We run fermentation development labs on several sites, where technicians sample and feed small cultures by hand, nights and weekends included.
We want a pipetting robot that serves a microbioreactor, both inside one clean-air hood on wheels.

1. We need 25 cells a year, assembled and serviced by our own automation team with hand tools.
2. Each cell fits a space 2.7 m wide, 1.2 m deep and 2.4 m high, with handles and turned-out castors counted. It weighs at most 500 kg, rolls aside for cleaning, and then stands firm.
3. H14-filtered air falls over the open culture plate at 0.3 m/s or more, and keeps running when the robot stops. The filter has the size that we stock, 1220 x 590 x 70 mm.
4. Two channels take 1 ml disposable tips, with a payload of 0.1 kg each. Our tips go on and off with about 23 N.
5. The tips cover at least 1200 mm along, 380 mm across and 150 mm in height, at 500, 400 and 250 mm/s.
6. There are at least 18 places for labware of 127.76 x 85.48 mm (ANSI/SLAS), with tips and wells on a 9 mm grid.
7. One 48-well plate of that footprint (8 x 6 wells, 13 mm apart) is shaken at 1400 rpm on a 3 mm orbit. It stands in humid air at a set temperature, above or below the room's.
8. Every well is read from below, and the robot reaches every well with the hood shut.
9. The plate's dosing valves need 14 pilot-air lines at up to 6 bar. Three gases are blended, each at 10 to 100 ml/min.
10. Used tips and liquid waste leave the hood with its doors shut.
11. Someone loading the deck can reach a stop button. Opening any hood door stops the robot but not the shaking.
12. The supply is 230 V, 420 W.
13. The worktop carries 300 N. It is wiped daily with water-based disinfectant, and spills must not reach the mains sockets.

The designer's answer:

### What loads the robot

The 0.1 kg payload is not the hard case for a channel. Shedding a tip is: 23 N, plus 0.9 N of weight and 1.3 N of friction, so 25 N.

For stiffness, the worst place is the arm at the far right with its head forward. I estimate 6 kg of arm centred 253 mm in front of its rail, and 2.3 kg of head at 544 mm. That twists the beam with 9.81 x (6 x 0.253 + 2.3 x 0.544) = 27 N m.

### One beam over deck and reactor

The deck stands at the left and the reactor at the right. The culture plate stays put, and the tips come down to it through a 130 mm port in the reactor's roof, which a shutter closes.

| Question | Chosen | Alternative | Why it loses |
|---|---|---|---|
| Arm support | One rail behind the deck | Portal with a second rail in front | The front rail crosses the side where plates are loaded |
| Beam | Box closed up to the rail's seat, 80 x 106 | Same walls, slit open | Torsion constant falls from 3.3 million to 27,000 mm⁴; the tip sinks 12 mm, not 0.1 |
| Right end of the beam | Free, arm 570 mm past the column | Third column | Gains little: without it, the beam's twist and bending lower the tip by only 0.15 mm |
| Reaching cultures | Tips go in | Gripper brings the plate out | 14 air lines must part each time |
| Frame | Bolted slotted profile | Welded steel | Needs a welding fixture for 25 a year, and has no slots for panes and rails |

The twist is 27,000 x 570 / (26,000 x 3.3 million) = 0.18 mrad, or 0.10 mm at the tip. Bending adds 81 x 570² x 1290 / (3 x 69,000 x 3.4 million) = 0.05 mm. The columns' give comes on top, and has to be worked out.

### Force on each axis

- **X:** the motor holds 0.41 N m at its driver's current. On a 9 mm pinion radius that is 45 N, and I use half, 23 N. Moving 8.3 kg at 2 m/s² takes 17 N before friction. The 27 N m, shared by two carriages over a 15 mm rail, gives 900 N against 11.4 kN.
- **Y:** it has the same motor and pinion. Its 2.3 kg need 5 N at 2 m/s².
- **Z:** 0.4 N m on 6.3 mm, less a tenth in the mesh, is 57 N, rated at 28 N. Tip removal needs 25 N. The motor's detent holds 2.8 N against 1.9 N of rack and payload, so there is no brake.
- **Pumps:** a 6.5 mm bore and 30 mm stroke give 1 ml. The lead screw is rated at 35 N.
- **Hatch:** the shutter drags with about 0.013 N m; its motor is rated at 0.06.

The channels stand 27 mm apart. That is three tips of a tray, and within 1 mm of two culture wells.

If a stop cuts the motor at full speed, the arm coasts with 0.5 x 8.3 x 0.5² = 1 J into a rubber buffer.

### Shaking, reading and climate

One driven crank and two idle ones carry the tray. The orbiting 0.62 kg at 1.5 mm throw make 930 g mm, and the cranks' counterweights (500 + 2 x 215) cancel them. A thumb screw presses the plate onto its air ports.

A bought XY stage moves the optical head 48 and 34 mm to each side. The outer wells lie at 45.5 and 32.5 mm.

The chamber holds 224 x 190 x 171 mm, or 7.3 litres. A Peltier unit both heats and cools; a plain heater could not go below room temperature. A water pan keeps the air humid.

### Pieces, materials and processes

At 25 a year I avoid injection moulds. Sheet, profile, forming over simple moulds and powder printing suit this volume.

| Pieces | Material | Process | What it asks |
|---|---|---|---|
| Frame, posts, columns | 6063-T6 slotted profile | Sawn, drilled and tapped in jigs | Square ends, holes for the key |
| Beam, arm spine | 6063-T6 | Own extrusions | 0.5 mm stock on seats, milled in one set-up |
| Deck | 304 sheet, 2 mm | Laser, brake | Inner radius 2 mm |
| Fan housing, valve case | 5052-H32, 2 mm | Laser, brake | Open corners |
| Saddle, carriage, shaker plates | 6061-T6 | Milled | Bearing seats in one set-up |
| Z racks | 7075-T6 tube | Ground, teeth cut, hard anodised | Ground 0.06 mm under size |
| Pinions | Brass | Turned, hobbed | Hub for a set screw |
| Cranks, tip cones | 303 | Turned | On the cranks, each diameter about its own axis |
| Doors, panes | Acrylic, 6 mm | Laser | Flat shapes |
| Arm covers, reactor shells | ABS | Vacuum-formed | Draft, round corners |
| Chamber, waste station | PA12 | Powder printed, epoxy painted | 3 mm walls |
| Worktop, shelf | Phenolic laminate, 12 mm | Routed | Round inside corners |
| Driver and power boards | FR4 | Board line | One design of driver board, used four times |

I buy rails, the X and Y racks, motors, filters, fans, gas mixer, valve island, safety relays and castors.

### Air, waste and lines

The filter opening is 1.18 x 0.55 m. At 0.3 m/s it needs 700 m³/h, and the blower gives 1100 m³/h in free air. Its flow against both filters isn't shown, and must be read from its pressure curve before release.

Stripped tips fall through deck and worktop into a box on the shelf. A pump moves liquid waste to a can.

Power, data and system water reach the arm by an energy chain. Half the travel plus its bend is 660 + 173 = 833 mm, and the chain is 860 mm long. Four flat cables roll along the spine to the head.

### Stops

Two stop buttons and the reactor's chamber switch drop one relay, which cuts the motors of robot and reactor. With the doors shut, the deck's button lies behind them, and sliding one open stops the arm but not the shaker. So the second button hangs outside the doors, on the table's front rail, 745 mm above the floor. The seven hood doors drop a second relay, which cuts the robot's motors alone. The fan has its own mains cord.

### Building and servicing it

Lower frame and table come first, then valve unit, robot and reactor. Doors, hood and fan unit follow. The robot is built and wired as a group and bolted down from below.

Hood doors lift 5 mm and swing out. The reactor's cover comes off in place, after its door, four screws and a plug.

### Check against the brief

The buyer's answer to point 3 and the blower's pressure curve hold up the release.

1. **Hand-tool assembly at 25 a year:** met for the frame and its units, which are screwed together. Bearings, bushes and dowels also need a small bench press, so I order their units ready pressed from the machine shop, also as spares, at some extra cost.
2. **Space and mass:** met. It measures 2.37 x 1.06 m over turned castors and is 2.17 m high. I estimate 370 to 420 kg. The castors have feet that screw down.
3. **Clean air:** H14, the stocked size of 1220 x 590 x 70 mm and running through a stop are met. The filter lies over the plate, but the plate stands about 120 mm below the reactor's port, and there 0.3 m/s is missed: through the 130 mm port it is 4 litres a second, and the closed chamber has no outlet for it. An outlet would spoil the climate of point 7, so I ask the buyer: is 0.3 m/s over the open port enough? If not, an outlet that keeps the climate has to be worked out; the model has none. The speed over the port isn't shown either: the arm shades the port whenever tips go in, so it is to be tested with the arm there.
4. **Channels:** met, 28 N rated against 25 N. That margin is thin, though the peak is 57 N.
5. **Reach and speed:** reach is met, 1320 x 430 x 175 mm, though over the reactor the tips can go down only at its port. Speeds are to be tested under load; X turns its motor at 530 rpm.
6. **Labware:** met, 20 places, with both tips reaching every row.
7. **Shaking and climate:** drive and balance are sized for 1400 rpm: the orbiting mass pulls with 20 N, but along the cranks, so once it runs, the motor's 0.1 N m has only friction to overcome; temperature and humidity are to be tested.
8. **Reading and access:** travel is met. At a corner well the cone passes the port's edge by under 2 mm, so teaching must be careful, and the tolerances of port, plate and arm must first be added up. Reading during shaking is to be tested.
9. **Air and gases:** lines and flows are met by 14 valves and three flow controllers of 0 to 100 ml/min. At 6 bar the plate's clamp holds, with 200 N against 99 N, but valves, regulators, couplings and port block have no stated rating yet and must be ordered for 6 bar.
10. **Waste:** the route is met; jamming of 90 mm tips is to be tested.
11. **Stops:** met. Through the middle door's opening, the deck's button lies 450 mm to the left, which is still within reach.
12. **Power:** not shown, as the estimate has only 5% in hand, so it is to be measured. The supplies need an efficiency of 245 / 300 = 82%, which their data sheet has to confirm. The 24 V loads total 10.2 A, or 245 W. At an assumed 88% efficiency, plus 120 W for the fan, that is about 400 W.
13. **Worktop:** 300 N is met. Over the widest bay, 680 mm, a 300 mm strip sees 300 x 680 / 4 / 7200 = 7 MPa, against at least 80 MPa for compact laminate, which also withstands the daily wiping. The joint is sealed and the sockets are IP44. I take a full 5-litre can as the largest spill: over the worktop's 1.8 m² it stands 3 mm deep, and would pass the 1.5 mm edge of the cable grommets. So a glued collar, 12 mm high, rings each cable hole; a spill test remains.

These weak spots stay open:

- The outer stop button stands 45 mm out from the table's front, so a knock from a leg can stop the shaking too. It needs a guard ring, which the model lacks.
- The leftmost labware column lies outside the filter's opening, and the next lies partly outside. I ask the buyer whether open sterile labware can stay off both.
- Shut end doors overlap with an 18 mm gap, through which air leaks. The fan's air needs that way out, so it must not be sealed; a smoke test has to show that no room air comes in.
- Alcohol can craze the acrylic, so it must stay off doors and panes.

design.py (build123d, millimetres) builds the pieces and their assembly, and ends with product, the parts list, where each made piece names the folder of its shop programs. Its other words: bodies: what moves as one, the first standing still; joins: how the copies of a body hold; joints: a tree, each at 0 in the pose drawn; stops: copies that meet at the end of a range; loops: pins that close a linkage; couples: gears, screws, belts and cables; cables: drawn only; order: each copy with the way it comes from, and how far; show: about six seconds of the product at work; carries: the load of its use; yearly: how many are made in a year; spec: the ratings, loads, sizes and flows of such a product; drives: what moves each axis; tools: tool points with their payload. Part 1 of 7:

FILE: design.py
"""Pipetting robot with a microbioreactor, on a wheeled table under a clean-air hood."""

import math
from collections import defaultdict, namedtuple
from functools import cache

from build123d import *

# x runs to the right from the middle, y back from the front face, z up from the floor.

# Slotted profile 40, slot 8
P, P_CORNER, CORE = 40, 3, 6.8
SLOT, LIP, SLOT_WIDE, SLOT_DEEP, SLOT_FLOOR = 8.2, 4.5, 20, 12.2, 10
KEY_HOLE = 7  # for the hexagon key of a screw whose head lies in a slot
BOLT_SEAT = 12.5

# Table and hood
WIDTH, DEPTH, HEIGHT = 2240, 930, 1900
CASTOR_H, CASTOR_PLATE = 105, 18
LEG_Z = CASTOR_H + CASTOR_PLATE
SHELF_Z, TABLE_Z, BOARD = LEG_Z + 2 * P, 815, 12
TOP_Z = TABLE_Z + BOARD
LINTEL_Z, ROOF_Z = 1640, HEIGHT - P / 2
POST_X, POST_YS = WIDTH / 2 - P / 2, (P / 2, DEPTH - P / 2)
SPAN_X, SPAN_Y, LEG_SPAN = WIDTH - 2 * P, DEPTH - 2 * P, DEPTH - 4 * P
END_JOIST_X, REACTOR_JOIST_X, WORKTOP_JOINT = WIDTH / 2 - P, 400, 3  # the worktop lies on joists at both ends, under the robot's feet and under the reactor
BEARER_X, BEARER_YS = 615, (160, 750)
BOARD_SCREW_X = 800
CABLE_HOLES, CABLE_HOLE = ((-300, 820), (650, 760)), 50
PANE, PANE_LAP = 6, 7  # the rear panes lie in sponge gaskets, with 5 to grow into at each edge
PANE_H = HEIGHT - LINTEL_Z + P / 2
TRACK_H, GROOVE, GROOVE_PITCH = 18, 7, 12
LOW_GROOVE, TOP_GROOVE, DOOR_LIFT = 4, 11, 5  # a door lifts clear of its lower groove and swings out
DOOR_Z = TABLE_Z + TRACK_H - LOW_GROOVE
DOOR_H = LINTEL_Z - P / 2 - TRACK_H + TOP_GROOVE - DOOR_LIFT - DOOR_Z
FRONT_DOOR, END_DOOR = 740, 440
PULL_Z, PULL_PITCH, PULL_D, PULL_H, PULL_IN = 1088, 100, 14, 30, 32
DOOR_MAGNET, INTERLOCK, INTERLOCK_PITCH = (50, 6), (50, 14, 10), 36  # a magnet in each door's top edge, inside its groove, and a switch on the back of the track
STRIP, STRIP_Y, SOCKET_PITCH = (330, 38, 52), 275, 110  # socket strip under the worktop

# Folded sheet
SHEET, BEND, SHEET_HOLE = 2, 2, 30

# Fan filter unit
FAN_L, FAN_W, FAN_H, FAN_Y, FAN_LEDGE, FAN_BAND, GASKET = 1230, 600, 190, 455, 25, 43, 3
FAN_Z = HEIGHT + GASKET
HEPA_H, PREFILTER, BLOWER_D, BLOWER_Y, INLET_D, FAN_POST, STANDOFF_LONG = 70, (410, 510, 77), 250, -43, 170, 130, 100
FAN_BOX_AT, FAN_EARTH_X = (-272, -190), -350
PREFILTER_PACK, FILTER_LEDGE = (394, 495, 45), (25, 30)  # a 16 x 20 x 2 in panel, on a closed ledge that stands higher than the finger guard
BAFFLE_T = 5  # stiff enough to put its first mode at twice the blower's speed
FAN_BRACKET, FILTER_BAR, FILTER_BAR_PITCH, FILTER_BAR_Z, JACK_GAP = (30, 30, 106), (12, 30), 568, 93, 6
GASKET_SIZE, GASKET_W, GASKET_FREE = (1220, 580), 12, 4  # inside the bearers' slots; the unit's weight squeezes the foam by a quarter

# Deck and beam of the pipetting robot
DECK_X, DECK_Y, DECK_Z, DECK_L, DECK_W, APRON = -420, 445, 1003, 975, 580, 53
PAN, PAN_Z = 6, DECK_Z - APRON
DECK_POST = APRON - SHEET - PAN
RUNNER_XS, RUNNER_Y, RUNNER_L, CROSS_BAR_YS = (-785, -65), 200, 620, (275, 680)
RUNNER_Z = PAN_Z - 2 * P
FOOT_YS, JOIST_XS = (225, 720), (*RUNNER_XS, REACTOR_JOIST_X)
STOP_X, SWITCH_X, LAMP_X, CONTROL_Z, INLET_X = -753, -90, -120, 978, -200
BEAM_X, BEAM_Y, BEAM_Z, BEAM_L, BEAM_W, BEAM_H, BEAM_END = -155, 740, 1190, 1464, 80, 130, 20
BEAM_FLOOR, BEAM_FRONT, BEAM_BACK, BEAM_DECK, RAIL_SEAT = 6, 6, 4, 8, 106
BEAM_PORTS = ((8, 55), (72, 30), (72, 76))  # screw ports in its section
BEAM_GROOVES = (22, 44, 66, 88, 110)
X_RAIL_Y, X_RAIL_L = 24, 1460
GUARD_L, GUARD_H, GUARD_T, GUARD_Y, GUARD_Z = 1536, 177, 8, 124, 1285
KNOB_D, KNOB_T, KNOB_Z, HOLDER_T, STAY_D, STAY_L, STAY_IN = 50, 14, 1312, 25, 10, 640, 30
STAYS = ((14, 3.2), (-14, 8.4))  # height above the knob at the glass, and fall in degrees

# Deck furniture
CARRIER_XS = tuple(-712 + 142 * k for k in range(5))
CARRIER_Y, CARRIER, NEST_PITCH, NEST_DEEP = 435, (136, 440, 12), 110, 4
SLAS = (127.76, 85.48)  # ANSI/SLAS 1 microplate footprint
NEST, NEST_CORNER, RELIEF_D, RELIEF_IN = (128.5, 86.2), 3.3, 6, 1.5
RISER_H, TIP_TRAY, TIP_SEAT, TIP_LID = 70, 13, 21, 38
WASTE_AT, WASTE = (-835, 585), (100, 110, 155)
CHUTE, CHUTE_D, FUNNEL_H, FUNNEL_SLOPE = (-15, 19), 60, 58, 38  # the used tips' way from the waste station to the box on the shelf
CHUTE_AT = (WASTE_AT[0] + CHUTE[0], WASTE_AT[1] + CHUTE[1])
SLIDE_FLANGE, SLIDE_PITCH, SLIDE_NECK, SLIDE_RUN, SLIDE_DROP = (84, 116, 4), 98, 40, (100, 30), 125
PUMP_COVER_AT, PUMP_COVER = (-997, 290), (150, 260, 227)  # the drain pump under it

# Arm: u is x from its middle, z from its middle
ARM_X, ARM_Z, ARM_Y, ARM_L = -645, 1416, 511, 748
ARM_W, ARM_H, ARM_SIDE, ARM_SLIT, ARM_ARC, ARM_CORNER, COVER_WALL, COVER_DRAFT = 170, 142, 66, 15, 160, 12, 2, 4
SADDLE, SADDLE_Y, CARRIAGE_U = (142, 128, 12), 806, 32
SPINE_U, SPINE_W, SPINE_H, SPINE_Y, SPINE_L = -34, 24, 80, 152, 718
SPINE_BOLT_U, SPINE_BOLT_YS, ARM_RISER = -47, (764, 790, 856), (20, 126, 40)
RISER_PIN_YS, DOWEL, SEAT_STOCK = (801, 845), (4, 16), 0.5
DOWEL_SLOT = (5, 4.02)  # for the second dowel of a pair, so that their distance may be off by 0.5
COVER_POSTS = ((162, -10), (746, -10))
POST_LONG, POST_SHORT = ARM_W / 2 - COVER_WALL - SPINE_U, ARM_W / 2 - COVER_WALL + SPINE_U - SPINE_W
Y_RAIL_Y, Y_RAIL_Z, Y_RAIL_L, Y_MOTOR_Y = 432, 20, 520, 67
TIP_Y, TIP_PITCH, TIP_Z, TIP_L = 640, 27, 1172, 90  # three tips of a tray apart, and within 1 mm of two culture wells
Z_BLOCK, Z_BLOCK_MIDDLE, Z_BLOCK_SCREWS, Z_PLATE_H, Z_PLATE, Y_PLATE = (86, 110, 16), -7, (72, 50), 60, 8, 10
BUSH_D, BUSH_L, BUSH_PLAY, COLLAR_D, COLLAR_L = 12, 10, 0.04, 13, 8
SHROUD, SHROUD_WALL, SHROUD_DROP = (44, 66, 72), 2, 14
SHROUD_LEG, SHROUD_LEG_PITCH = (12, 10), 53  # they reach up through the arm's slit
Z_RACK_D, Z_RACK_BORE, Z_RACK_Z, Z_RACK_L, Z_RACK_TEETH, Z_RACK_LEAD = 10, 4, 1281, 350, 89, 9
Z_RACK_GROUND = Z_RACK_D - 0.06  # room for its hard anodising, and play in its pressed bushes
PUMP_Y, PUMP_PLATE, PUMP_US, PUMP_Z, SYRINGE_DROP, GUIDE_RISE = 808, 8, (-10, 24), 28, 24, 22
YOKE_Y, YOKE, STROKE, LEAD = 801, (22, 16), 30, 2
ARM_BOARD_YS = (455, 640)
Y_LOOP_US, Y_LOOP_YS, FLAT_CABLE = (-44, -20.5), (385, 618), 0.3  # where the flat cables are clipped to the spine and to the carriage; they roll at 39 times their thickness
X_RANGE, Y_RANGE, Z_RANGE = (-170, 1150), (-420, 10), (-165, 10)

# Gearing
MODULE, TEETH, Z_MODULE, BACKLASH = 1, 18, 0.7, 0.08
FACE, HUB_L, RACK = 8, 7, 10
X_RACK_TEETH, X_RACK_LEAD, Y_RACK_TEETH, Y_RACK_LEAD = 436, 62, 150, 142  # teeth in all, and ahead of the pinion
PITCH_R, Z_PITCH_R = MODULE * TEETH / 2, Z_MODULE * TEETH / 2
X_MOTOR_Y = BEAM_Y + BEAM_W - BEAM_BACK - RACK + MODULE - PITCH_R
Y_MOTOR_Z = -SPINE_H / 2 + RACK - MODULE + PITCH_R
Z_MOTOR_Y = TIP_PITCH / 2 + Z_RACK_D / 2 - Z_MODULE + Z_PITCH_R

# Microbioreactor, about the middle of its seam
BIO_AT, BIO_L, BIO_W, HOOD_H, TUB_H, BIO_WALL = (492, 390, 960), 824, 470, 205, 63, 3
HOOD_LEAN, HOOD_ROUND = (4, 6, 5), (36, 76, 30)  # left end, right end, front and back
TUB_LEAN, TUB_ROUND = (12, 12, 12), (40, 40, 30)
BIO_FEET = tuple((x, y) for x in (-335, 305) for y in (-165, 165))
BIO_BASE, CHASSIS, BIO_TIES = (840, 390, 6), (700, 370, 5), ((-250, -167), (150, -167))
PORT_AT, PORT_D, DISH_AT, DISH_D, DISH_DEEP = (-202, -10), 130, (128, -120), 120, 4
BAND, BAND_END, BAND_WRAP, BAND_T = (4, 108), 86, -120, 2
GRIP_AT, GRIP, GRIP_HOOK = (114, 56), (40, 96, 24), 20
BIO_DOOR_XS, BIO_DOOR_TOP, BIO_DOOR_ROUNDS, SEAM_W = (-364, 145), 124, (6, 34), 1.5
REAR_PANEL_XS, REAR_PANEL_TOP, REAR_PANEL_ROUNDS, HOOD_LIFT = (-362, 362), 168, (12, 40), 45  # the panel stays, so the hood lifts under the guard's stay and draws off forward
SIDE_LID_W, SIDE_LID_X, SIDE_LID_Z, SIDE_LID_T = 280, 285, 52, 3
POD_AT, POD, SCREEN = (193, 52), (178, 156, 54), (128, 78, 5)
THROW, CRANKS, SHAKER_T, TRAY, CRANK_H = 1.5, ((-85, 0), (85, -42), (85, 42)), 10, (200, 116, 12), 18
DRIVE_WEIGHT, IDLE_WEIGHT = (30, 5), (22, 4)  # diameter, and offset against the pin: 500 + 2 x 215 g mm balance the 0.62 kg that orbit
WELL_PITCH, SHAKER_POST = 13, 65
SHAKER_POSTS = tuple((x, y) for x in (-100, 100) for y in (-62, 62))
HATCH_ARM, HATCH_SWING, HATCH_POST, HATCH_POST_L, HATCH_PLATE, HUB_D, HUB_H = 136, 75, 30, 150, 5, 24, 20
CHAMBER, CHAMBER_Y, CHAMBER_WALL, CHAMBER_CORNER, CHAMBER_MOUTH, CHAMBER_MOUTH_Z = (230, 196, 174), 20, 3, 5, (220, 102), 67
READER_RANGE, STAGE_Y, STAGE_W, STAGE_SLIDE, STAGE_END, STAGE_H = (48, 34), 40, 24, 40, 10, 21  # to each side of the plate's middle
FIBRE_BOW = ((50, -45, 2), (100, -55, 110), (190, -65, 110), (235, -70, 15))  # the slack that the reader's fibre needs for that travel stands over the boards

# Valve unit, about the middle of its underside
VALVE_AT, VALVE_L, VALVE_W, VALVE_H, VALVE_FOOT, VALVE_COVER, VALVE_SEAM = (501, 615, 247), 622, 500, 353, 30, 124, 1
STILE, BAR, DOOR_T, VALVE_PANEL_Y = 80, 52, 10, -193
KNOB_GRID, KNOB_PITCH, KNOB_ROWS = 7, 62, (148, 248)

# Circuit boards
DRIVER_BOARD, POWER_BOARD, PCB, PCB_EDGE, PCB_POST = (140, 54), (110, 60), 1.6, 4, 5
# Their sockets: the edge that each faces, and its place along that edge
DRIVER_PORTS = {"axis 1": ("+y", -38), "axis 2": ("+y", 0), "axis 3": ("+y", 38), "home": ("-y", -48), "valve 1": ("-y", -34), "valve 2": ("-y", -22), "bus in": ("-x", 0), "bus out": ("+x", 0)}
POWER_PORTS = {"supply": ("+x", 0), "stop": ("-y", 10), "aux": ("-y", 36), "drain": ("-y", -20), "bus": ("-x", 0), "host": ("+y", -34)}

UP, DOWN, RIGHT, LEFT, BACK, FRONT = (0, 0, 1), (0, 0, -1), (1, 0, 0), (-1, 0, 0), (0, 1, 0), (0, -1, 0)
ON_FLOOR = (Align.CENTER, Align.CENTER, Align.MIN)
CUT = Mode.SUBTRACT
SIDES = (-1, 1)
PITCH = {2.5: 0.45, 3: 0.5, 4: 0.7, 5: 0.8, 6: 1, 8: 1.25, 12: 1.75, 20: 1.5}
TAP_DRILL = {2.5: 2.05, 3: 2.5, 4: 3.3, 5: 4.2, 6: 5, 8: 6.8, 12: 10.2}
CLEARANCE = {2.5: 2.9, 3: 3.4, 4: 4.5, 5: 5.5, 6: 6.6, 8: 9}
HEAD_ROOM = {2.5: 5, 3: 6.5, 4: 8, 5: 10, 6: 11, 8: 14}
DRILL_POINT = 0.3  # of the diameter, at 118 degrees
LEAD_IN, TIGHT, BARB = 0.4, 0.08, 0.5
TAG, LOCK_WASHER = 0.8, 0.5


# ---------------------------------------------------------------- holes and plain features

Bore = namedtuple("Bore", "at along d depth blind tap tap_depth seat seat_depth sink ream", defaults=(False, 0, 0, 0, 0, 0, False))


def plain(at, along, d, depth, blind=False):
    return Bore(at, along, d, depth, blind)


def reamed(at, along, d, depth, blind=False):
    return Bore(at, along, d, depth, blind, sink=d + 2 * LEAD_IN, ream=True)


def lead_in(at, along, d):
    """The chamfer at the far end of a reamed hole."""
    return Bore(at, along, d, 2 * LEAD_IN, sink=d + 2 * LEAD_IN)


def tapped(at, along, m, depth, blind=True):
    return Bore(at, along, TAP_DRILL[m], depth + 3 * PITCH[m] * blind, blind, m, depth)


def cleared(at, along, m, depth, seat_depth=0):
    """A clearance hole, counterbored if a depth is given for the head."""
    return Bore(at, along, CLEARANCE[m], depth, seat=HEAD_ROOM[m] * bool(seat_depth), seat_depth=seat_depth)


def sunk(at, along, m, depth):
    """A clearance hole, countersunk for ISO 10642."""
    return Bore(at, along, CLEARANCE[m], depth, sink=2.24 * m)


def place(at, z=UP, x=None):
    return Location(Plane(origin=at, z_dir=z, x_dir=x) if x else Plane(origin=at, z_dir=z))


def drill(bores):
    """Cuts the holes from the piece that is being built."""
    cutters = []
    for b in bores:
        r = b.d / 2
        mouth = [(r, 0)]
        if b.tap:
            mouth = [(b.tap / 2, 0), (b.tap / 2, b.tap_depth), (r, b.tap_depth)]
        elif b.seat:
            mouth = [(b.seat / 2, 0), (b.seat / 2, b.seat_depth), (r, b.seat_depth)]
        if b.sink:
            mouth[:1] = [(b.sink / 2, 0), (mouth[0][0], b.sink / 2 - mouth[0][0])]
        end = [(r, b.depth)] if mouth[-1][1] < b.depth else []
        outline = [(0, 0), *(mouth if end else mouth[:-1]), *end, (0, b.depth + DRILL_POINT * b.d * b.blind)]
        section = Face(Wire.make_polygon([(radius, 0, z) for radius, z in outline]))
        cutters.append(Solid.revolve(section, 360, Axis.Z).moved(place(b.at, b.along)))
    add(cutters, mode=CUT)


def dowel_slot(pins, wider=0):
    """The mouth of the slot for the second of two dowels; it points at the first."""
    first, second = pins
    with BuildSketch(Plane(origin=second.at, x_dir=Vector(first.at) - Vector(second.at), z_dir=second.along)) as mouth:
        SlotOverall(*(size + 2 * wider for size in DOWEL_SLOT))
    return mouth.sketch


def cut_dowel_slot(pins):
    """Cuts that slot, with its lead-in, from the piece that is being built."""
    extrude(dowel_slot(pins), amount=pins[1].depth, mode=CUT)
    extrude(dowel_slot(pins, LEAD_IN), amount=2 * LEAD_IN, taper=45, mode=CUT)


def block(xs, ys, zs, mode=Mode.ADD):
    with Locations((sum(xs) / 2, sum(ys) / 2, sum(zs) / 2)):
        Box(abs(xs[1] - xs[0]), abs(ys[1] - ys[0]), abs(zs[1] - zs[0]), mode=mode)


def rod(d, at, along, length, mode=Mode.ADD):
    with Locations(place(at, along)):
        Cylinder(d / 2, length, align=ON_FLOOR, mode=mode)


def both(size):
    return (-size / 2, size / 2)


def grid(a, b):
    return [(x, y) for x in both(a) for y in both(b)]


def spread(first, last, count):
    return [first + (last - first) * k / (count - 1) for k in range(count)]


def turned(outline, bores=()):
    """A round piece about z, from its half section (radius, z)."""
    with BuildPart() as piece:
        with BuildSketch(Plane.XZ):
            Polygon(*outline, align=None)
        revolve(axis=Axis.Z)
        if bores:
            drill(bores)
    return piece.part


def plate(length, width, thickness, corner, bores=(), at=(0, 0)):
    """A plate on z = 0 with round corners and its holes."""
    with BuildPart() as piece:
        with BuildSketch():
            with Locations(at):
                RectangleRounded(length, width, corner)
        extrude(amount=thickness)
        if bores:
            drill(bores)
    return piece.part


def tray(length, width, right=0, back=0, left=0, front=0):
    """Folded sheet: a base on z = 0, and a flange of the given height on each side that has one."""
    out = SHEET + BEND
    xs = (-length / 2 + out * bool(left), length / 2 - out * bool(right))
    ys = (-width / 2 + out * bool(front), width / 2 - out * bool(back))
    walls = ((right, RIGHT, (xs[1], sum(ys) / 2), ys, back or front), (back, BACK, (sum(xs) / 2, ys[1]), xs, left or right),
             (left, LEFT, (xs[0], sum(ys) / 2), ys, back or front), (front, FRONT, (sum(xs) / 2, ys[0]), xs, left or right))
    with BuildPart() as piece:
        block(xs, ys, (0, SHEET))
        for high, way, root, span, boxed in walls:
            if high:
                with BuildSketch(Plane(origin=root, x_dir=way, z_dir=Vector(way).cross(Vector(UP)))):
                    with BuildLine():
                        RadiusArc((0, 0), (out, out), -out)
                        Polyline((out, out), (out, high), (BEND, high), (BEND, out))
                        RadiusArc((BEND, out), (0, SHEET), BEND)
                        Line((0, SHEET), (0, 0))
                    make_face()
                extrude(amount=(span[1] - span[0]) / 2 - 0.5 * bool(boxed), both=True)
    return piece.part


def threads(bores):
    """The tapped holes of a piece, as the product lists them."""
    return [{"male": False, "d": b.tap, "pitch": PITCH[b.tap], "from": list(b.at), "to": list(Vector(b.at) + Vector(b.along) * b.tap_depth)} for b in bores if b.tap]


def stud(m, z0, z1):
    return [{"male": True, "d": m, "pitch": PITCH[m], "from": [0, 0, z0], "to": [0, 0, z1]}]


# ---------------------------------------------------------------- standard parts

HEADS = {"ISO4762": {2.5: (4.5, 2.5), 3: (5.5, 3), 4: (7, 4), 5: (8.5, 5), 6: (10, 6), 8: (13, 8)},
         "ISO7380": {3: (5.7, 1.65), 4: (7.6, 2.2), 5: (9.5, 2.75), 8: (14, 4.4)}}
KEYS = {2.5: 2, 3: 2, 4: 2.5, 5: 3, 6: 5, 8: 5}


@cache
def make_screw(standard, m, length):
    r, tip = m / 2, [(m / 2, 0.1 * m - length), (0.4 * m, -length), (0, -length)]
    if standard == "ISO4762":
        d, top = HEADS[standard][m]
        outline = [(0, top), (0.45 * d, top), (d / 2, 0.9 * top), (d / 2, 0), (r, 0), *tip]
    elif standard == "ISO7380":
        d, top = HEADS[standard][m]
        outline = [(0, top), (0.22 * d, top), (0.44 * d, 0.45 * top), (d / 2, 0.15 * top), (d / 2, 0), (r, 0), *tip]
    elif standard == "ISO10642":
        top, outline = 0, [(0, 0), (1.12 * m, 0), (r, -0.62 * m), *tip]
    elif standard == "TAPPING":
        top = 0.83 * m
        outline = [(0, top), (0.64 * m, top), (0.94 * m, 0.5 * top), (0.94 * m, 0), (r, 0), (r, 0.8 * m - length), (0.1 * m, -length), (0, -length)]
    else:
        top, outline = 0, [(0, 0), (r, 0), *tip]
    with BuildPart() as screw:
        add(turned(outline))
        if standard != "ROD":
            with BuildSketch(Plane.XY.offset(top)):
                RegularPolygon(m / 4 if standard in ("ISO4026", "TAPPING") else KEYS[m] / 2, 6, major_radius=False)
            extrude(amount=-0.35 * m, mode=CUT)
    return screw.part


def hammer_nut_holes(m):
    return [tapped((0, 0, 2.2), DOWN, m, 7.2, False)]


@cache
def make_hammer_nut():
    with BuildPart() as nut:
        add(turned([(0, 0), (9.5, 0), (9.5, -2.5), (7, -5), (0, -5)]))
        block(both(7.8), both(20), (-5, 0), Mode.INTERSECT)
        rod(7.8, (0, 0, 0), UP, 2.2)
        drill(hammer_nut_holes(5))
    return nut.part


def slot_nut_holes():
    return [tapped((0, 0, 1.2), DOWN, 8, 7.6, False)]


@cache
def make_slot_nut():
    with BuildPart() as nut:
        with BuildSketch(Plane.YZ.offset(-8)):
            Polygon((-6.75, 0), (-6.75, -4), (-4.35, -6.4), (4.35, -6.4), (6.75, -4), (6.75, 0), align=None)
        extrude(amount=22)
        drill(slot_nut_holes())
    return nut.part


@cache
def make_nut(m):
    across, high = {4: (7, 3.2), 5: (8, 2.5), 8: (13, 6.8), 20: (26, 6)}[m]
    with BuildPart() as nut:
        with BuildSketch():
            RegularPolygon(across / 2, 6, major_radius=False)
            Circle(m / 2, mode=CUT)
        extrude(amount=high)
    return nut.part


def standoff_holes(m, length, male):
    deep = min(2.5 * m, length - 1)
    return [Bore((0, 0, length), DOWN, m, deep, tap=m, tap_depth=deep)] + [Bore((0, 0, 0), UP, m, deep, tap=m, tap_depth=deep)] * (not male)


@cache
def make_standoff(m, length, male=0):
    """A hexagon standoff on z = 0; male is the length of its stud."""
    with BuildPart() as post:
        with BuildSketch():
            RegularPolygon({3: 5.5, 4: 7}[m] / 2, 6, major_radius=False)
        extrude(amount=length)
        if male:
            rod(m, (0, 0, 0), DOWN, male)
        drill(standoff_holes(m, length, male))
    return post.part


def ring(outer, inner, height):
    return turned([(inner / 2, 0), (outer / 2, 0), (outer / 2, height), (inner / 2, height)])


@cache
def make_grommet(hole, wall):
    """Its collar lies on z = 0, and its barb catches behind the wall."""
    r = hole / 2 - 0.1
    return turned([(r - 1.5, 1.5), (r + 3, 1.5), (r + 3, 0), (r, 0), (r, -wall), (hole / 2 + BARB, -wall), (r - 0.5, -wall - 3), (r - 1.5, -wall - 3)])


CLIP_REACH, CLIP_SCREW = 7.5, cleared((0, 0, 1), DOWN, 4, 1)


@cache
def make_cable_clip(wide, high):
    """About its screw; the cables run on y, through the loop on +x."""
    with BuildPart() as clip:
        block((-5, CLIP_REACH), both(10), (0, 1))
        block([CLIP_REACH + x for x in both(wide + 2)], both(10), (0, high + 2))
        block([CLIP_REACH + x for x in both(wide)], both(10), (1, high + 1), CUT)
        drill([CLIP_SCREW])
    return clip.part


@cache
def make_nylon_washer():
    return ring(10, 5.3, 1)


@cache
def make_disc(d, thickness):
    return turned([(0, 0), (d / 2, 0), (d / 2, thickness), (0, thickness)])


@cache
def make_bearing_inner():
    return ring(8.5, 5, 5)


@cache
def make_bearing_outer():
    return ring(16, 9, 5)


@cache
def make_dowel(d, length):
    return turned([(0, 0), (d / 2 - 0.4, 0), (d / 2, 0.8), (d / 2, length - 0.8), (d / 2 - 0.4, length), (0, length)])


# ---------------------------------------------------------------- copies and steps of assembly

PLACES, BODIES, JOINS, ORDER = defaultdict(list), defaultdict(list, frame=[]), [], []
SCREW_NAMES = {"ISO4762": "Cap screw", "ISO7380": "Button screw", "ISO10642": "Countersunk screw", "ISO4026": "Set screw", "ROD": "Stud", "TAPPING": "Tapping screw"}
SCREWS = {}


def copy(piece, at, body="frame"):
    PLACES[piece].append(at)
    name = f"{piece}-{len(PLACES[piece])}"
    BODIES[body].append(name)
    return name


def aim(at, way):
    """A direction of a placed piece, in the product."""
    return tuple(round(v, 5) for v in (at * Pos(way)).position - at.position)


def point(at, xyz=(0, 0, 0)):
    return [round(v, 3) for v in (at * Pos(xyz)).position]


def put(copies, way=None, travel=0):
    step = {"put": [copies] if isinstance(copies, str) else list(copies)}
    return [step | {"from": list(way), "travel": travel} if way else step]


def group(name, steps, way=None, travel=0):
    return [{"group": name, "steps": steps}, *put("@" + name, way, travel)]


def screws(standard, m, length, at, bores, body="frame", back=0):
    """A screw in each of these holes of the piece placed at `at`; back lifts its head off the hole's mouth."""
    name = f"{SCREW_NAMES[standard]} {'' if standard == 'TAPPING' else 'M'}{m}x{length}"
    SCREWS[name] = (standard, m, length)
    ways = defaultdict(list)
    for b in bores:
        seat = at * place(Vector(b.at) + Vector(b.along) * (b.seat_depth - back), -Vector(b.along))
        ways[aim(seat, UP), b.seat_depth].append(copy(name, seat, body))
    return [step for (way, sunk_by), names in ways.items() for step in put(names, way, length + sunk_by + 5)]


def hammer_nuts(at, bores, slot):
    """A nut in the slot behind each hole: it drops in and turns a quarter. slot gives the way that the slot runs."""
    steps = []
    for b in bores:
        seat = at * place(Vector(b.at) + Vector(b.along) * (b.depth + LIP), -Vector(b.along), slot(b) if callable(slot) else slot)
        steps.append(put(copy("Hammer nut", seat), aim(seat, UP), 15)[0] | {"turn": {"at": point(seat), "axis": aim(seat, UP), "angle": 90}})
    return steps


def on_slots(piece, at, bores, slot, way, travel, standard="ISO7380", length=16):
    """Screws a piece onto the slots behind it."""
    return hammer_nuts(at, bores, slot) + put(copy(piece, at), way, travel) + screws(standard, 5, length, at, bores)


def nuts(at, bores, wall):
    """An M4 nut behind each hole, and behind the wall that the piece lies on."""
    seats = [at * place(Vector(b.at) + Vector(b.along) * (b.depth + wall), b.along) for b in bores]
    return put([copy("Nut", seat) for seat in seats], aim(seats[0], UP), 12)


def join(a, b, how):
    JOINS.append([a, b, how])


def dowels(at, bores, into, proud, body):
    """Pins pressed into these holes of the copy `into`, standing so far out of them."""
    seats = [at * place(Vector(b.at) - Vector(b.along) * proud, b.along) for b in bores]
    pins = [copy("Dowel", seat, body) for seat in seats]
    for pin in pins:
        join(pin, into, "press")
    return put(pins, aim(seats[0], DOWN), DOWEL[1] + 5)


def clipped(piece, at, length, body="frame"):
    return put(copy(piece, at, body), aim(at, UP), 10) + screws("ISO7380", 4, length, at, [CLIP_SCREW], body)


def earth_stud(at, hole, way):
    """A screw through the wall; behind it a toothed washer, a tag that points this way, and their nut."""
    top = at * place(Vector(hole.at) + Vector(hole.along) * hole.depth, hole.along, way)
    steps = screws("ISO7380", 4, hole.depth + 6, at, [hole]) + put(copy("Lock washer", top), aim(top, UP), 15)
    return steps + put(copy("Earth tag", top * Pos(0, 0, LOCK_WASHER)), aim(top, UP), 15) + nuts(at, [hole], LOCK_WASHER + TAG)


def snapped(piece, at, into, travel, body="frame"):
    name = copy(piece, at, body)
    join(name, into, "snap")
    return put(name, aim(at, UP), travel)


# ---------------------------------------------------------------- slotted profiles

def cores(double):
    return both(P) if double else (0,)


@cache
def profile_section(double):
    """40 x 40, or 80 x 40 with its long side on x."""
    wide = 2 * P if double else P
    half = [(0.0, SLOT / 2), (LIP, SLOT / 2), (LIP, SLOT_WIDE / 2), (SLOT_DEEP - (SLOT_WIDE - SLOT_FLOOR) / 2, SLOT_WIDE / 2), (SLOT_DEEP, SLOT_FLOOR / 2)]
    mouths = [Location((x, -side * P / 2), 90 * side) for x in cores(double) for side in SIDES] + [Location((-wide / 2, 0), 0), Location((wide / 2, 0), 180)]
    with BuildSketch() as section:
        RectangleRounded(wide, P, P_CORNER)
        with Locations(*mouths):
            Polygon(*[(deep, -across) for deep, across in half], *half[::-1], align=None, mode=CUT)
        with Locations(*[(x, 0) for x in cores(double)]):
            Circle(CORE / 2, mode=CUT)
        if double:
            Polygon((-12, -4), (-6.5, -10), (-6.5, -15.5), (6.5, -15.5), (6.5, -10), (12, -4), (12, 4), (6.5, 10), (6.5, 15.5), (-6.5, 15.5), (-6.5, 10), (-12, 4), align=None, mode=CUT)
    return section.sketch


Member = namedtuple("Member", "length double bores")


def end_taps(length, double, start=22, end=22):
    return [Bore((x, 0, z), way, CORE, deep + 4, tap=8, tap_depth=deep) for x in cores(double) for z, way, deep in ((0, UP, start), (length, DOWN, end)) if deep]


def key_holes(places, across, wide=P, x=0):
    """Through holes at these places along a profile, on its x or its y."""
    return [plain((-wide / 2, 0, s), RIGHT, KEY_HOLE, wide) if across == "x" else plain((x, -P / 2, s), BACK, KEY_HOLE, P) for s in places]


def bolt_holes(places, x=0, side=1):
    return [cleared((x, side * P / 2, s), (0, -side, 0), 8, P, BOLT_SEAT) for s in places]


def member(length, double, bores=(), **taps):
    return Member(length, double, [*bores, *end_taps(length, double, **taps)])


LEG_BOLTS = bolt_holes((P / 2, WIDTH / 2, WIDTH - P / 2), P / 2)
POST_BOLTS = bolt_holes((P / 2, WIDTH - P / 2), -P / 2, -1)
REAR_POST_BOLTS = bolt_holes([WIDTH / 2 + x for x in both(P)], -P / 2, -1)
JOIST_SCREW_XS = [*JOIST_XS, *[side * END_JOIST_X + x for side in SIDES for x in both(P)]]
FRONT_JOIST_KEYS, REAR_JOIST_KEYS = (key_holes([WIDTH / 2 + way * x for x in JOIST_SCREW_XS], "x", 2 * P) for way in (1, -1))
FOOT_BOLTS, FRAME_EARTH = bolt_holes([y - 2 * P for y in FOOT_YS]), tapped((0, P / 2, 30), FRONT, 4, 4.5, False)
FAN_TAPS = [tapped((side * FAN_BRACKET[0] / 2, -P / 2, FAN_Y + y - P), BACK, 4, 10, False) for side in SIDES for y in both(FILTER_BAR_PITCH)]
ROOF_BOLTS = bolt_holes([SPAN_X / 2 + x for x in both(P)])
LOW_KEYS, HOOD_KEYS = (P / 2, 1.5 * P), (LINTEL_Z - TABLE_Z, ROOF_Z - TABLE_Z)
COLUMN_KEYS = [BEAM_Y + BEAM_W / 2 + y - RUNNER_Y for y in both(P)]
MEMBERS = {
    "Corner leg": member(TABLE_Z - P - LEG_Z, True, key_holes(LOW_KEYS, "x", 2 * P) + key_holes(LOW_KEYS, "y", x=-P / 2), start=15),
    "Middle leg": member(TABLE_Z - P - SHELF_Z, True),
    "Low rail": member(SPAN_X, True, key_holes([SPAN_X / 2], "x", 2 * P) + [b for x in both(P) for b in key_holes([SPAN_X / 2], "y", x=x)]),
    "Low end rail": member(LEG_SPAN, True),
    "Low cross rail": member(SPAN_Y, True),
    "Front table rail": member(WIDTH, True, FRONT_JOIST_KEYS + LEG_BOLTS + POST_BOLTS, start=0, end=0),
    "Rear table rail": member(WIDTH, True, REAR_JOIST_KEYS + LEG_BOLTS + POST_BOLTS + REAR_POST_BOLTS, start=0, end=0),
    "Joist": member(LEG_SPAN, False, FOOT_BOLTS),
    "End joist": member(LEG_SPAN, True, [FRAME_EARTH]),
    "Hood post": member(HEIGHT - TABLE_Z, False, key_holes(HOOD_KEYS, "x") + key_holes(HOOD_KEYS, "y"), end=0),
    "Rear post": member(HEIGHT - P - TABLE_Z, True),
    "Lintel": member(SPAN_X, False, key_holes([SPAN_X / 2 + x for x in both(P)], "y")),
    "Roof rail": member(SPAN_X, False, ROOF_BOLTS + key_holes([SPAN_X / 2 + side * BEARER_X for side in SIDES], "x")),
    "Hood end rail": member(SPAN_Y, False),
    "Strut": member(ROOF_Z - LINTEL_Z - P, True),
    "Cross bearer": member(SPAN_Y, False, key_holes([y - P for y in BEARER_YS], "x") + FAN_TAPS),
    "Long bearer": member(2 * BEARER_X - P, False),
    "Runner": member(RUNNER_L, True, key_holes(COLUMN_KEYS, "x", 2 * P) + key_holes([y - RUNNER_Y for y in CROSS_BAR_YS], "y", x=-P / 2), start=0, end=0),
    "Cross bar": member(RUNNER_XS[1] - RUNNER_XS[0] - P, False),
    "Column": member(BEAM_Z - PAN_Z, True),
}


@cache
def slotted(name):
    """A length of profile along z, with its holes."""
    with BuildPart() as bar:
        extrude(profile_section(MEMBERS[name].double), amount=MEMBERS[name].length)
        drill(MEMBERS[name].bores)
    return bar.part


def make_corner_leg():
    return slotted("Corner leg")


def make_middle_leg():
    return slotted("Middle leg")


def make_low_rail():
    return slotted("Low rail")


def make_low_end_rail():
    return slotted("Low end rail")


def make_low_cross_rail():
    return slotted("Low cross rail")


def make_front_table_rail():
    return slotted("Front table rail")


def make_rear_table_rail():
    return slotted("Rear table rail")


def make_joist():
    return slotted("Joist")


def make_end_joist():
    return slotted("End joist")


def make_hood_post():
    return slotted("Hood post")


def make_rear_post():
    return slotted("Rear post")


def make_lintel():
    return slotted("Lintel")


def make_roof_rail():
    return slotted("Roof rail")


def make_hood_end_rail():
    return slotted("Hood end rail")


def make_strut():
    return slotted("Strut")


def make_cross_bearer():
    return slotted("Cross bearer")


def make_long_bearer():
    return slotted("Long bearer")


def make_runner():
    return slotted("Runner")


def make_cross_bar():
    return slotted("Cross bar")


def make_column():
    return slotted("Column")


def rail(name, at, only=None):
    """A profile with a screw started in its tapped ends; their heads slide into the slots of its neighbours."""
    ends = [b for b in MEMBERS[name].bores if b.tap == 8 and (only is None or only(b))]
    return put(copy(name, at)) + screws("ISO7380", 8, 20, at, ends, back=LIP)


def hung(name, at, way, travel, only=None, more=None):
    steps = rail(name, at, only)
    return group(f"{steps[0]['put'][0]} with screws", steps + (more() if more else []), way, travel)


# ---------------------------------------------------------------- table

CASTOR_PLATE_HOLES = [cleared((x, 0, 0), UP, 8, CASTOR_PLATE, 9) for x in both(P)] + [tapped((0, 0, 0), UP, 12, CASTOR_PLATE, False)]
CASTOR_TRAIL, CASTOR_WHEEL, CASTOR_STEM = 48, 52, 15


@cache
def make_castor_plate():
    with BuildPart() as piece:
        Box(2 * P, P, CASTOR_PLATE, align=ON_FLOOR)
        drill(CASTOR_PLATE_HOLES)
    return piece.part


@cache
def make_castor():
    """A levelling castor with its foot screwed down; the wheel trails on x."""
    with BuildPart() as castor:
        add(turned([(0, 0), (27, 0), (30, 4), (30, 16), (20, 18), (20, 28), (39, 30), (41, 60), (38, 86), (30, 92), (30, CASTOR_H - 2), (12, CASTOR_H - 2), (12, CASTOR_H), (6, CASTOR_H),
                    (6, CASTOR_H + CASTOR_STEM), (0, CASTOR_H + CASTOR_STEM)]))
        with BuildSketch(Plane.XZ) as fork:
            Polygon((10, 30), (CASTOR_TRAIL - 6, 16), (CASTOR_TRAIL + 30, 16), (CASTOR_TRAIL + 34, 58), (CASTOR_TRAIL + 8, 88), (10, 88), align=None)
            fillet(fork.vertices().sort_by(Axis.X)[-3:], 16)
        extrude(amount=26, both=True)
        block((CASTOR_TRAIL - 16, CASTOR_TRAIL + 50), both(30), (0, CASTOR_WHEEL + 8), CUT)
        rod(8, (CASTOR_TRAIL + 11, -28, CASTOR_WHEEL / 2 + 1), BACK, 56)
    return castor.part


@cache
def make_castor_wheel():
    r = CASTOR_WHEEL / 2
    return turned([(4, -14), (r - 3, -14), (r, -10), (r, 10), (r - 3, 14), (4, 14)])


@cache
def make_end_cap():
    with BuildPart() as cap:
        add(plate(2 * P, P, 4, P_CORNER))
        chamfer(cap.edges().group_by(Axis.Z)[-1], 1)
        for x in both(P):
            rod(CORE + TIGHT, (x, 0, 0), DOWN, 10)
    return cap.part


SHELF_HOLES = [sunk((side * BOARD_SCREW_X, y, BOARD), DOWN, 5, BOARD) for side in SIDES for y in POST_YS]
WORKTOP_HOLES = [sunk((side * BOARD_SCREW_X, y, BOARD), DOWN, 5, BOARD) for side in SIDES for y in (1.5 * P, DEPTH - 1.5 * P)]
BIO_TIE_HOLES = [cleared((BIO_AT[0] + x, BIO_AT[1] + y, BOARD), DOWN, 4, BOARD) for x, y in BIO_TIES]  # they keep the shaker's wells where the arm was taught
FOOT_TIE_HOLES = [cleared((x, y, BOARD), DOWN, 8, BOARD) for x in RUNNER_XS for y in FOOT_YS]
SLIDE_SCREWS = [sunk((CHUTE_AT[0], CHUTE_AT[1] + y, BOARD), DOWN, 4, BOARD) for y in both(SLIDE_PITCH)]
SLIDE_HOLES = [cleared((0, y, 0), UP, 4, SLIDE_FLANGE[2]) for y in both(SLIDE_PITCH)]
TIE_DOWN_HOLES, WORKTOP = BIO_TIE_HOLES + FOOT_TIE_HOLES + SLIDE_SCREWS, (SPAN_X - 2 * WORKTOP_JOINT, SPAN_Y - 2 * WORKTOP_JOINT)
LEG_NOTCH, ROUTER_R = (P + 6, 2 * P + 3), 6  # round each leg, with room for the router's corner


@cache
def shelf_outline():
    with BuildSketch() as outline:
        Rectangle(WIDTH, DEPTH, align=(Align.CENTER, Align.MIN))
        with Locations(*[(0, y) for y in (0, DEPTH)]):
            RectangleRounded(LEG_NOTCH[0], 2 * LEG_NOTCH[1], ROUTER_R, mode=CUT)
        with Locations(*[(x, y) for x in both(WIDTH) for y in (0, DEPTH)]):
            RectangleRounded(LEG_NOTCH[0] + P, 2 * LEG_NOTCH[1], ROUTER_R, mode=CUT)
    return outline.sketch


@cache
def make_shelf():
    with BuildPart() as shelf:
        extrude(shelf_outline(), amount=BOARD)
        drill(SHELF_HOLES)
    return shelf.part


@cache
def make_worktop():
    with BuildPart() as top:
        with BuildSketch():
            with Locations((0, DEPTH / 2)):
                RectangleRounded(*WORKTOP, 2)
            with Locations(*CABLE_HOLES):
                Circle(CABLE_HOLE / 2, mode=CUT)
            with Locations(CHUTE_AT):
                Circle(CHUTE_D / 2 + 2, mode=CUT)
        extrude(amount=BOARD)
        drill(WORKTOP_HOLES + TIE_DOWN_HOLES)
    return top.part


@cache
def make_sealant():
    """It fills the joint round the worktop, so that a spill stays on top."""
    with BuildPart() as bead:
        with BuildSketch():
            Rectangle(SPAN_X, SPAN_Y)
            RectangleRounded(*WORKTOP, 2, mode=CUT)
        extrude(amount=BOARD)
    return bead.part


SPILL_COLLAR = (68, 60, 12)  # round the grommet, and four times as high as 5 l stand on the whole worktop


@cache
def make_spill_collar():
    """It keeps a spill out of a cable hole."""
    return ring(*SPILL_COLLAR)


@cache
def make_tip_slide():
    """It hangs under the worktop, and leads the used tips under the joist into the waste box."""
    r, drop = CHUTE_D / 2 + 5, (*SLIDE_RUN, -SLIDE_DROP)
    with BuildPart() as slide:
        add(plate(*SLIDE_FLANGE, 8, SLIDE_HOLES).moved(Pos(0, 0, -SLIDE_FLANGE[2])))
        for radius, mode in ((r + WASTE_WALL, Mode.ADD), (r, CUT)):
            rod(2 * radius, (0, 0, 0), DOWN, SLIDE_NECK, mode)
            with BuildSketch(Plane.XY.offset(-SLIDE_NECK)):
                Circle(radius)
            extrude(amount=Vector(drop).length, dir=Vector(drop).normalized(), mode=mode)
    return slide.part


STRIP_AT = place((END_JOIST_X - P, STRIP_Y, TABLE_Z - P / 2), LEFT, FRONT)
STRIP_HOLES = [cleared((x, 0, PANE), DOWN, 5, PANE) for x in both(STRIP[0] + 22)]
SOCKETS = [place((k * SOCKET_PITCH, 17 - STRIP[1] / 2, STRIP[2] / 2), FRONT, RIGHT) for k in (1, 0, -1)]
PLUG_L = 62


@cache
def make_plug():
    """CEE 7/7, its pins toward -z."""
    with BuildPart() as plug:
        add(turned([(0, 0), (18.5, 0), (18.5, 20), (12, 42), (6, 45), (5, PLUG_L), (0, PLUG_L)]))
        for x in both(19):
            rod(4.8, (x, 0, 0), DOWN, 19)
    return plug.part


@cache
def make_socket_strip():
    with BuildPart() as strip:
        add(plate(*STRIP, 3))
        add(plate(STRIP[0] + 44, 24, PANE, 3, STRIP_HOLES))
        with Locations(*SOCKETS):
            Cylinder(19, 20, align=ON_FLOOR, mode=CUT)
            with GridLocations(19, 1, 2, 1):
                Cylinder(2.4, 2 * 19.5, mode=CUT)
    return strip.part


def castor(at, turn):
    swivel = Pos(at.position.X, at.position.Y, 0) * Rot(0, 0, turn)
    return put([copy("Castor", swivel), copy("Castor wheel", swivel * place((CASTOR_TRAIL + 11, 0, CASTOR_WHEEL / 2 + 1), BACK))], DOWN, 25)


def lower_frame():
    z, steps = LEG_Z + P, []
    steps += rail("Low cross rail", place((0, P, z), BACK, UP))
    for y in POST_YS:
        steps += hung("Low rail", place((-SPAN_X / 2, y, z), RIGHT, UP), RIGHT, SPAN_X / 2 + 30)
    for y, inward in ((P, BACK), (DEPTH - P, FRONT)):  # their screws are tightened from below, before the castors cover the key holes
        steps += hung("Middle leg", place((0, y, SHELF_Z), UP, inward), RIGHT, SPAN_X / 2 + 30, lambda b: b.at[2] == 0 and b.at[0] < 0)
    for y, turn in zip(POST_YS, (-90, 100)):
        foot = place((0, y, CASTOR_H), UP, RIGHT)
        steps += put([copy("Slot nut", place((x, y, LEG_Z + LIP), DOWN, (x, 0, 0))) for x in both(P)], RIGHT, SPAN_X / 2 + 60)
        steps += put(copy("Castor plate", foot), DOWN, 10) + screws("ISO4762", 8, 20, foot, CASTOR_PLATE_HOLES[:2]) + castor(foot, turn)
    for side, turns in zip(SIDES, ((5, 60), (-75, -130))):
        for y, inward in ((P, BACK), (DEPTH - P, FRONT)):
            steps += put(copy("Corner leg", place((side * POST_X, y, LEG_Z), UP, inward)), UP, 100)
        steps += hung("Low end rail", place((side * POST_X, 2 * P, z), BACK, UP), DOWN, 100)
        for y, turn in zip((P, DEPTH - P), turns):
            foot = place((side * POST_X, y, CASTOR_H), UP, BACK)
            steps += put(copy("Castor plate", foot), DOWN, 10) + screws("ISO4762", 8, 20, foot, CASTOR_PLATE_HOLES[:2]) + castor(foot, turn)
    return steps + on_slots("Shelf", Pos(0, 0, SHELF_Z), SHELF_HOLES, RIGHT, UP, 600, "ISO10642", 20)


def joist_at(x):
    return place((x, 2 * P, TABLE_Z - P / 2), BACK, RIGHT)


def table_top():
    z = TABLE_Z - P / 2
    front, rear = place((-WIDTH / 2, P, z), RIGHT, BACK), place((WIDTH / 2, DEPTH - P, z), LEFT, FRONT)
    rails = [copy("Front table rail", front), copy("Rear table rail", rear)]
    steps = put(rails[0]) + hung("End joist", joist_at(-END_JOIST_X), LEFT, 90) + put(rails[1], RIGHT, 90)
    for piece, x in (*[("Joist", x) for x in JOIST_XS], ("End joist", END_JOIST_X)):
        steps += hung(piece, joist_at(x), RIGHT, WIDTH / 2 - x + 50)
    steps += put([copy("Hood post", place((side * POST_X, y, TABLE_Z), UP, RIGHT)) for side in SIDES for y in POST_YS], UP, 20)
    steps += put(copy("Rear post", place((0, POST_YS[1], TABLE_Z), UP, RIGHT)), UP, 20)
    steps += screws("ISO4762", 8, 45, front, POST_BOLTS) + screws("ISO4762", 8, 45, rear, POST_BOLTS + REAR_POST_BOLTS)
    steps = group("table top", steps, UP, 50) + screws("ISO4762", 8, 45, front, LEG_BOLTS) + screws("ISO4762", 8, 45, rear, LEG_BOLTS)
    for side in SIDES:
        caps = [copy("End cap", place((side * WIDTH / 2, y, z), (side, 0, 0), BACK)) for y in (P, DEPTH - P)]
        steps += put(caps, (side, 0, 0), 20)
        for cap, long_rail in zip(caps, rails):
            join(cap, long_rail, "press")
    steps += on_slots("Socket strip", STRIP_AT, STRIP_HOLES, RIGHT, LEFT, 20)
    earth = joist_at(END_JOIST_X) * place(FRAME_EARTH.at, BACK, UP)
    steps += put(copy("Lock washer", earth), DOWN, 15) + put(copy("Earth tag", earth * Pos(0, 0, LOCK_WASHER)), DOWN, 15)
    steps += screws("ISO7380", 4, 8, joist_at(END_JOIST_X), [FRAME_EARTH], back=LOCK_WASHER + TAG)
    steps += on_slots("Worktop", Pos(0, 0, TABLE_Z), WORKTOP_HOLES, RIGHT, UP, 1120, "ISO10642", 20)
    from_below = {"path": [[0, 0, -200], [-450, 0, 0]]}
    steps += [{"put": [copy("Tip slide", Pos(*CHUTE_AT, TABLE_Z))]} | from_below] + screws("ISO10642", 4, 20, Pos(0, 0, TABLE_Z), SLIDE_SCREWS)
    steps += [{"put": nuts(Pos(0, 0, TABLE_Z), SLIDE_SCREWS, SLIDE_FLANGE[2])[0]["put"]} | from_below]
    return steps + [step for at in CABLE_HOLES for step in snapped("Desk grommet", Pos(*at, TOP_Z), "Worktop-1", 20) + glued("Spill collar", Pos(*at, TOP_Z), "Worktop-1", UP)]


# ---------------------------------------------------------------- hood: tracks, doors and panes

@cache
def track_section(deep):
    with BuildSketch() as section:
        Rectangle(P, TRACK_H, align=(Align.CENTER, Align.MIN))
        with Locations((0, TRACK_H)):
            with GridLocations(GROOVE_PITCH, 1, 3, 1):
                Rectangle(GROOVE, 2 * deep, mode=CUT)
    return section.sketch


def track_holes(length, count):
    return [cleared((0, TRACK_H, s), FRONT, 5, TRACK_H, TOP_GROOVE + 3) for s in spread(120, length - 120, count)]


FRONT_TRACK_HOLES, END_TRACK_HOLES = track_holes(SPAN_X, 4), track_holes(SPAN_Y, 2)
FRONT_SHUT, END_SHUT = SPAN_X / 2 - FRONT_DOOR / 2, SPAN_Y / 2 - END_DOOR / 2
FRONT_SHUTS, END_SHUTS, INTERLOCK_Y = (-FRONT_SHUT, 0, FRONT_SHUT), (-END_SHUT, END_SHUT), (TRACK_H - TOP_GROOVE) / 2
INTERLOCK_SCREWS = [cleared((x, 0, INTERLOCK[2]), DOWN, 3, INTERLOCK[2]) for x in both(INTERLOCK_PITCH)]


def interlock_taps(length, shuts, side):
    """In the solid back of a top track, over the middle of each shut door."""
    return [tapped((side * P / 2, INTERLOCK_Y, length / 2 + s + b.at[0]), (-side, 0, 0), 3, 7) for s in shuts for b in INTERLOCK_SCREWS]

TOP_FRONT_TRACK_HOLES, TOP_END_TRACK_HOLES = FRONT_TRACK_HOLES + interlock_taps(SPAN_X, FRONT_SHUTS, -1), END_TRACK_HOLES + interlock_taps(SPAN_Y, END_SHUTS, 1)


def track(deep, length, bores):
    with BuildPart() as bar:
        extrude(track_section(deep), amount=length)
        drill(bores)
    return bar.part


@cache
def make_front_track():
    return track(LOW_GROOVE, SPAN_X, FRONT_TRACK_HOLES)


@cache
def make_end_track():
    return track(LOW_GROOVE, SPAN_Y, END_TRACK_HOLES)


@cache
def make_top_front_track():
    return track(TOP_GROOVE, SPAN_X, TOP_FRONT_TRACK_HOLES)


@cache
def make_top_end_track():
    return track(TOP_GROOVE, SPAN_Y, TOP_END_TRACK_HOLES)


@cache
def make_interlock():
    return plate(*INTERLOCK, 2, INTERLOCK_SCREWS)


@cache
def make_bar_magnet():
    with BuildPart() as magnet:
        Box(*DOOR_MAGNET, PANE, align=(Align.CENTER, Align.MAX, Align.MIN))
    return magnet.part


PULL_HOLES = [tapped((0, y, 0), UP, 5, 12) for y in both(PULL_PITCH)]


@cache
def make_pull():
    with BuildPart() as pull:
        with BuildLine(Plane.YZ) as bow:
            FilletPolyline((-PULL_PITCH / 2, 0), (-PULL_PITCH / 2, PULL_H - PULL_D / 2), (PULL_PITCH / 2, PULL_H - PULL_D / 2), (PULL_PITCH / 2, 0), radius=9)
        with BuildSketch():
            with Locations((0, -PULL_PITCH / 2)):
                Circle(PULL_D / 2)
        sweep(path=bow.line)
        drill(PULL_HOLES)
    return pull.part


def door_holes(width):
    return [cleared((width / 2 - PULL_IN, y, 0), UP, 5, PANE) for y in both(PULL_PITCH)]


DOOR_TOP = DOOR_Z + DOOR_H - PULL_Z


def door(width, bores):
    """About the height of its pull, which is at its right."""
    with BuildPart() as leaf:
        add(plate(width, DOOR_H, PANE, 2, bores, (0, DOOR_TOP - DOOR_H / 2)))
        block(both(DOOR_MAGNET[0] + 0.2), (DOOR_TOP - DOOR_MAGNET[1], DOOR_TOP), (0, PANE), CUT)
    return leaf.part


@cache
def make_front_door():
    return door(FRONT_DOOR, door_holes(FRONT_DOOR))


@cache
def make_end_door():
    return door(END_DOOR, door_holes(END_DOOR))


def pane_holes(length, count):
    """Along both rails, and half way up each post."""
    xs = spread(P / 2 - length / 2, length / 2 - P / 2, count)
    return [cleared((x, y, PANE), DOWN, 5, PANE) for x in xs for y in both(PANE_H - P)] + [cleared((x, 0, PANE), DOWN, 5, PANE) for x in (xs[0], xs[-1])]


FRONT_PANE_HOLES, END_PANE_HOLES = pane_holes(WIDTH / 2, 5), pane_holes(DEPTH, 4)
ROOF_HOLES = [cleared((x, y, PANE), DOWN, 5, PANE) for x in spread(-1000, 1000, 4) for y in POST_YS]
ROOF_CORD, ROOF_CORD_D = (740, 800), 60
ROOF_FAN_HOLES = [cleared((x, FAN_Y + y, PANE), DOWN, 5, PANE) for x, y in grid(FAN_L + FAN_BRACKET[0], FILTER_BAR_PITCH)]


@cache
def make_front_pane():
    return plate(WIDTH / 2 - 1, PANE_H, PANE, 2, FRONT_PANE_HOLES)


@cache
def make_end_pane():
    return plate(DEPTH, PANE_H, PANE, 2, END_PANE_HOLES)


REAR_BAY = SPAN_X / 2 - P
REAR_PANE_L, REAR_PANE_H = REAR_BAY + 2 * PANE_LAP, HEIGHT - P - TABLE_Z + 2 * PANE_LAP


@cache
def make_rear_pane():
    return plate(REAR_PANE_L, REAR_PANE_H, PANE, 2)


@cache
def make_pane_gasket():
    """A soft channel along x that takes up the sheet's tolerance in the slot; the pane's edge lies on y = 0, and squeezes each wall from 1.5 to 1.1."""
    with BuildPart() as gasket:
        block(both(REAR_BAY - 2), (PANE_LAP - SLOT_DEEP, PANE_LAP), both(SLOT))
        block(both(REAR_BAY), (0, PANE_LAP), both(PANE - 0.8), CUT)
    return gasket.part


def rear_pane(side):
    at = place((side * (SPAN_X / 2 + P) / 2, POST_YS[1], TABLE_Z - PANE_LAP + REAR_PANE_H / 2), FRONT, RIGHT)
    pane = copy("Rear pane", at * Pos(0, 0, -PANE / 2))
    steps = put(pane)
    for k, size in enumerate((REAR_PANE_H, REAR_PANE_L) * 2):
        edge = at * Rot(0, 0, 90 * k) * Pos(0, -size / 2, 0)
        gasket = copy("Pane gasket", edge)
        steps += put(gasket, aim(edge, FRONT), 15)
        join(gasket, pane, "clamp")
    return group(f"{pane} with gaskets", steps, UP, 1120)


@cache
def make_roof_pane():
    with BuildPart() as roof:
        add(plate(WIDTH, DEPTH, PANE, 2, ROOF_HOLES + ROOF_FAN_HOLES, (0, DEPTH / 2)))
        with BuildSketch():
            with Locations((0, FAN_Y)):
                RectangleRounded(FAN_L + 2, FAN_W + 2, 2)
            with Locations(ROOF_CORD):
                Circle(ROOF_CORD_D / 2)
        extrude(amount=PANE, mode=CUT)
    return roof.part


TIE_PITCH = 80
TIE_HOLES = [cleared((x, 0, PANE), DOWN, 5, PANE) for x in both(TIE_PITCH)]


@cache
def make_bearer_tie():
    return plate(TIE_PITCH + P, P, PANE, 4, TIE_HOLES)


def sliding_door(piece, width, middle, out, flipped, body):
    """A door whose middle plane passes through `middle`, with its pull on the side `out`; flipped puts the pull at its left."""
    facing = Vector(out) * (-1 if flipped else 1)
    at = place(Vector(*middle, PULL_Z) - facing * PANE / 2, facing, Vector(UP).cross(facing))
    leaf, magnet = copy(piece, at, body), copy("Bar magnet", at * Pos(0, DOOR_TOP, 0), body)
    join(magnet, leaf, "glue")
    steps = put(leaf) + put(magnet, UP, 10)
    outside = at * (Pos(0, 0, 0) * Rot(180, 0, 0) if flipped else Pos(0, 0, PANE))
    steps += put(copy("Pull", outside * Pos(width / 2 - PULL_IN, 0, 0), body), out, 20)
    return group(body, steps + screws("ISO7380", 5, 16, outside * Pos(0, 0, -PANE), door_holes(width), body), UP, 1100)


def tracks_and_doors():
    steps = on_slots("Front track", place((-SPAN_X / 2, P / 2, TABLE_Z), RIGHT, BACK), FRONT_TRACK_HOLES, UP, UP, 1100, length=12)
    for side in SIDES:
        steps += on_slots("End track", place((side * POST_X, P, TABLE_Z), BACK, LEFT), END_TRACK_HOLES, UP, UP, 1100, length=12)
    bead = copy("Sealant", Pos(0, DEPTH / 2, TABLE_Z))
    steps += [{"put": [bead], "in_place": "poured"}]
    join(bead, "Worktop-1", "glue")
    for k, name in enumerate(("left", "middle", "right"), -1):
        steps += sliding_door("Front door", FRONT_DOOR, (k * FRONT_SHUT, P / 2 - k * GROOVE_PITCH), FRONT, True, f"{name} door")
    for side, name in zip(SIDES, ("left", "right")):
        steps += sliding_door("End door", END_DOOR, (side * (POST_X - GROOVE_PITCH), DEPTH / 2 + END_SHUT), (side, 0, 0), side < 0, f"{name} rear door")
        steps += sliding_door("End door", END_DOOR, (side * (POST_X + GROOVE_PITCH), DEPTH / 2 - END_SHUT), (side, 0, 0), side > 0, f"{name} end door")
    return steps


def interlocks():
    """In the order of their chain: from the left rear door, round the front, to the right rear one."""
    z, x = LINTEL_Z - P / 2 - INTERLOCK_Y, SPAN_X / 2
    places = [*[place((-x, DEPTH / 2 + s, z), RIGHT, FRONT) for s in END_SHUTS[::-1]], *[place((s, P, z), BACK, RIGHT) for s in FRONT_SHUTS], *[place((x, DEPTH / 2 + s, z), LEFT, BACK) for s in END_SHUTS]]
    return [step for at in places for step in put(copy("Interlock", at), aim(at, UP), 15) + screws("ISO7380", 3, 16, at, INTERLOCK_SCREWS)]
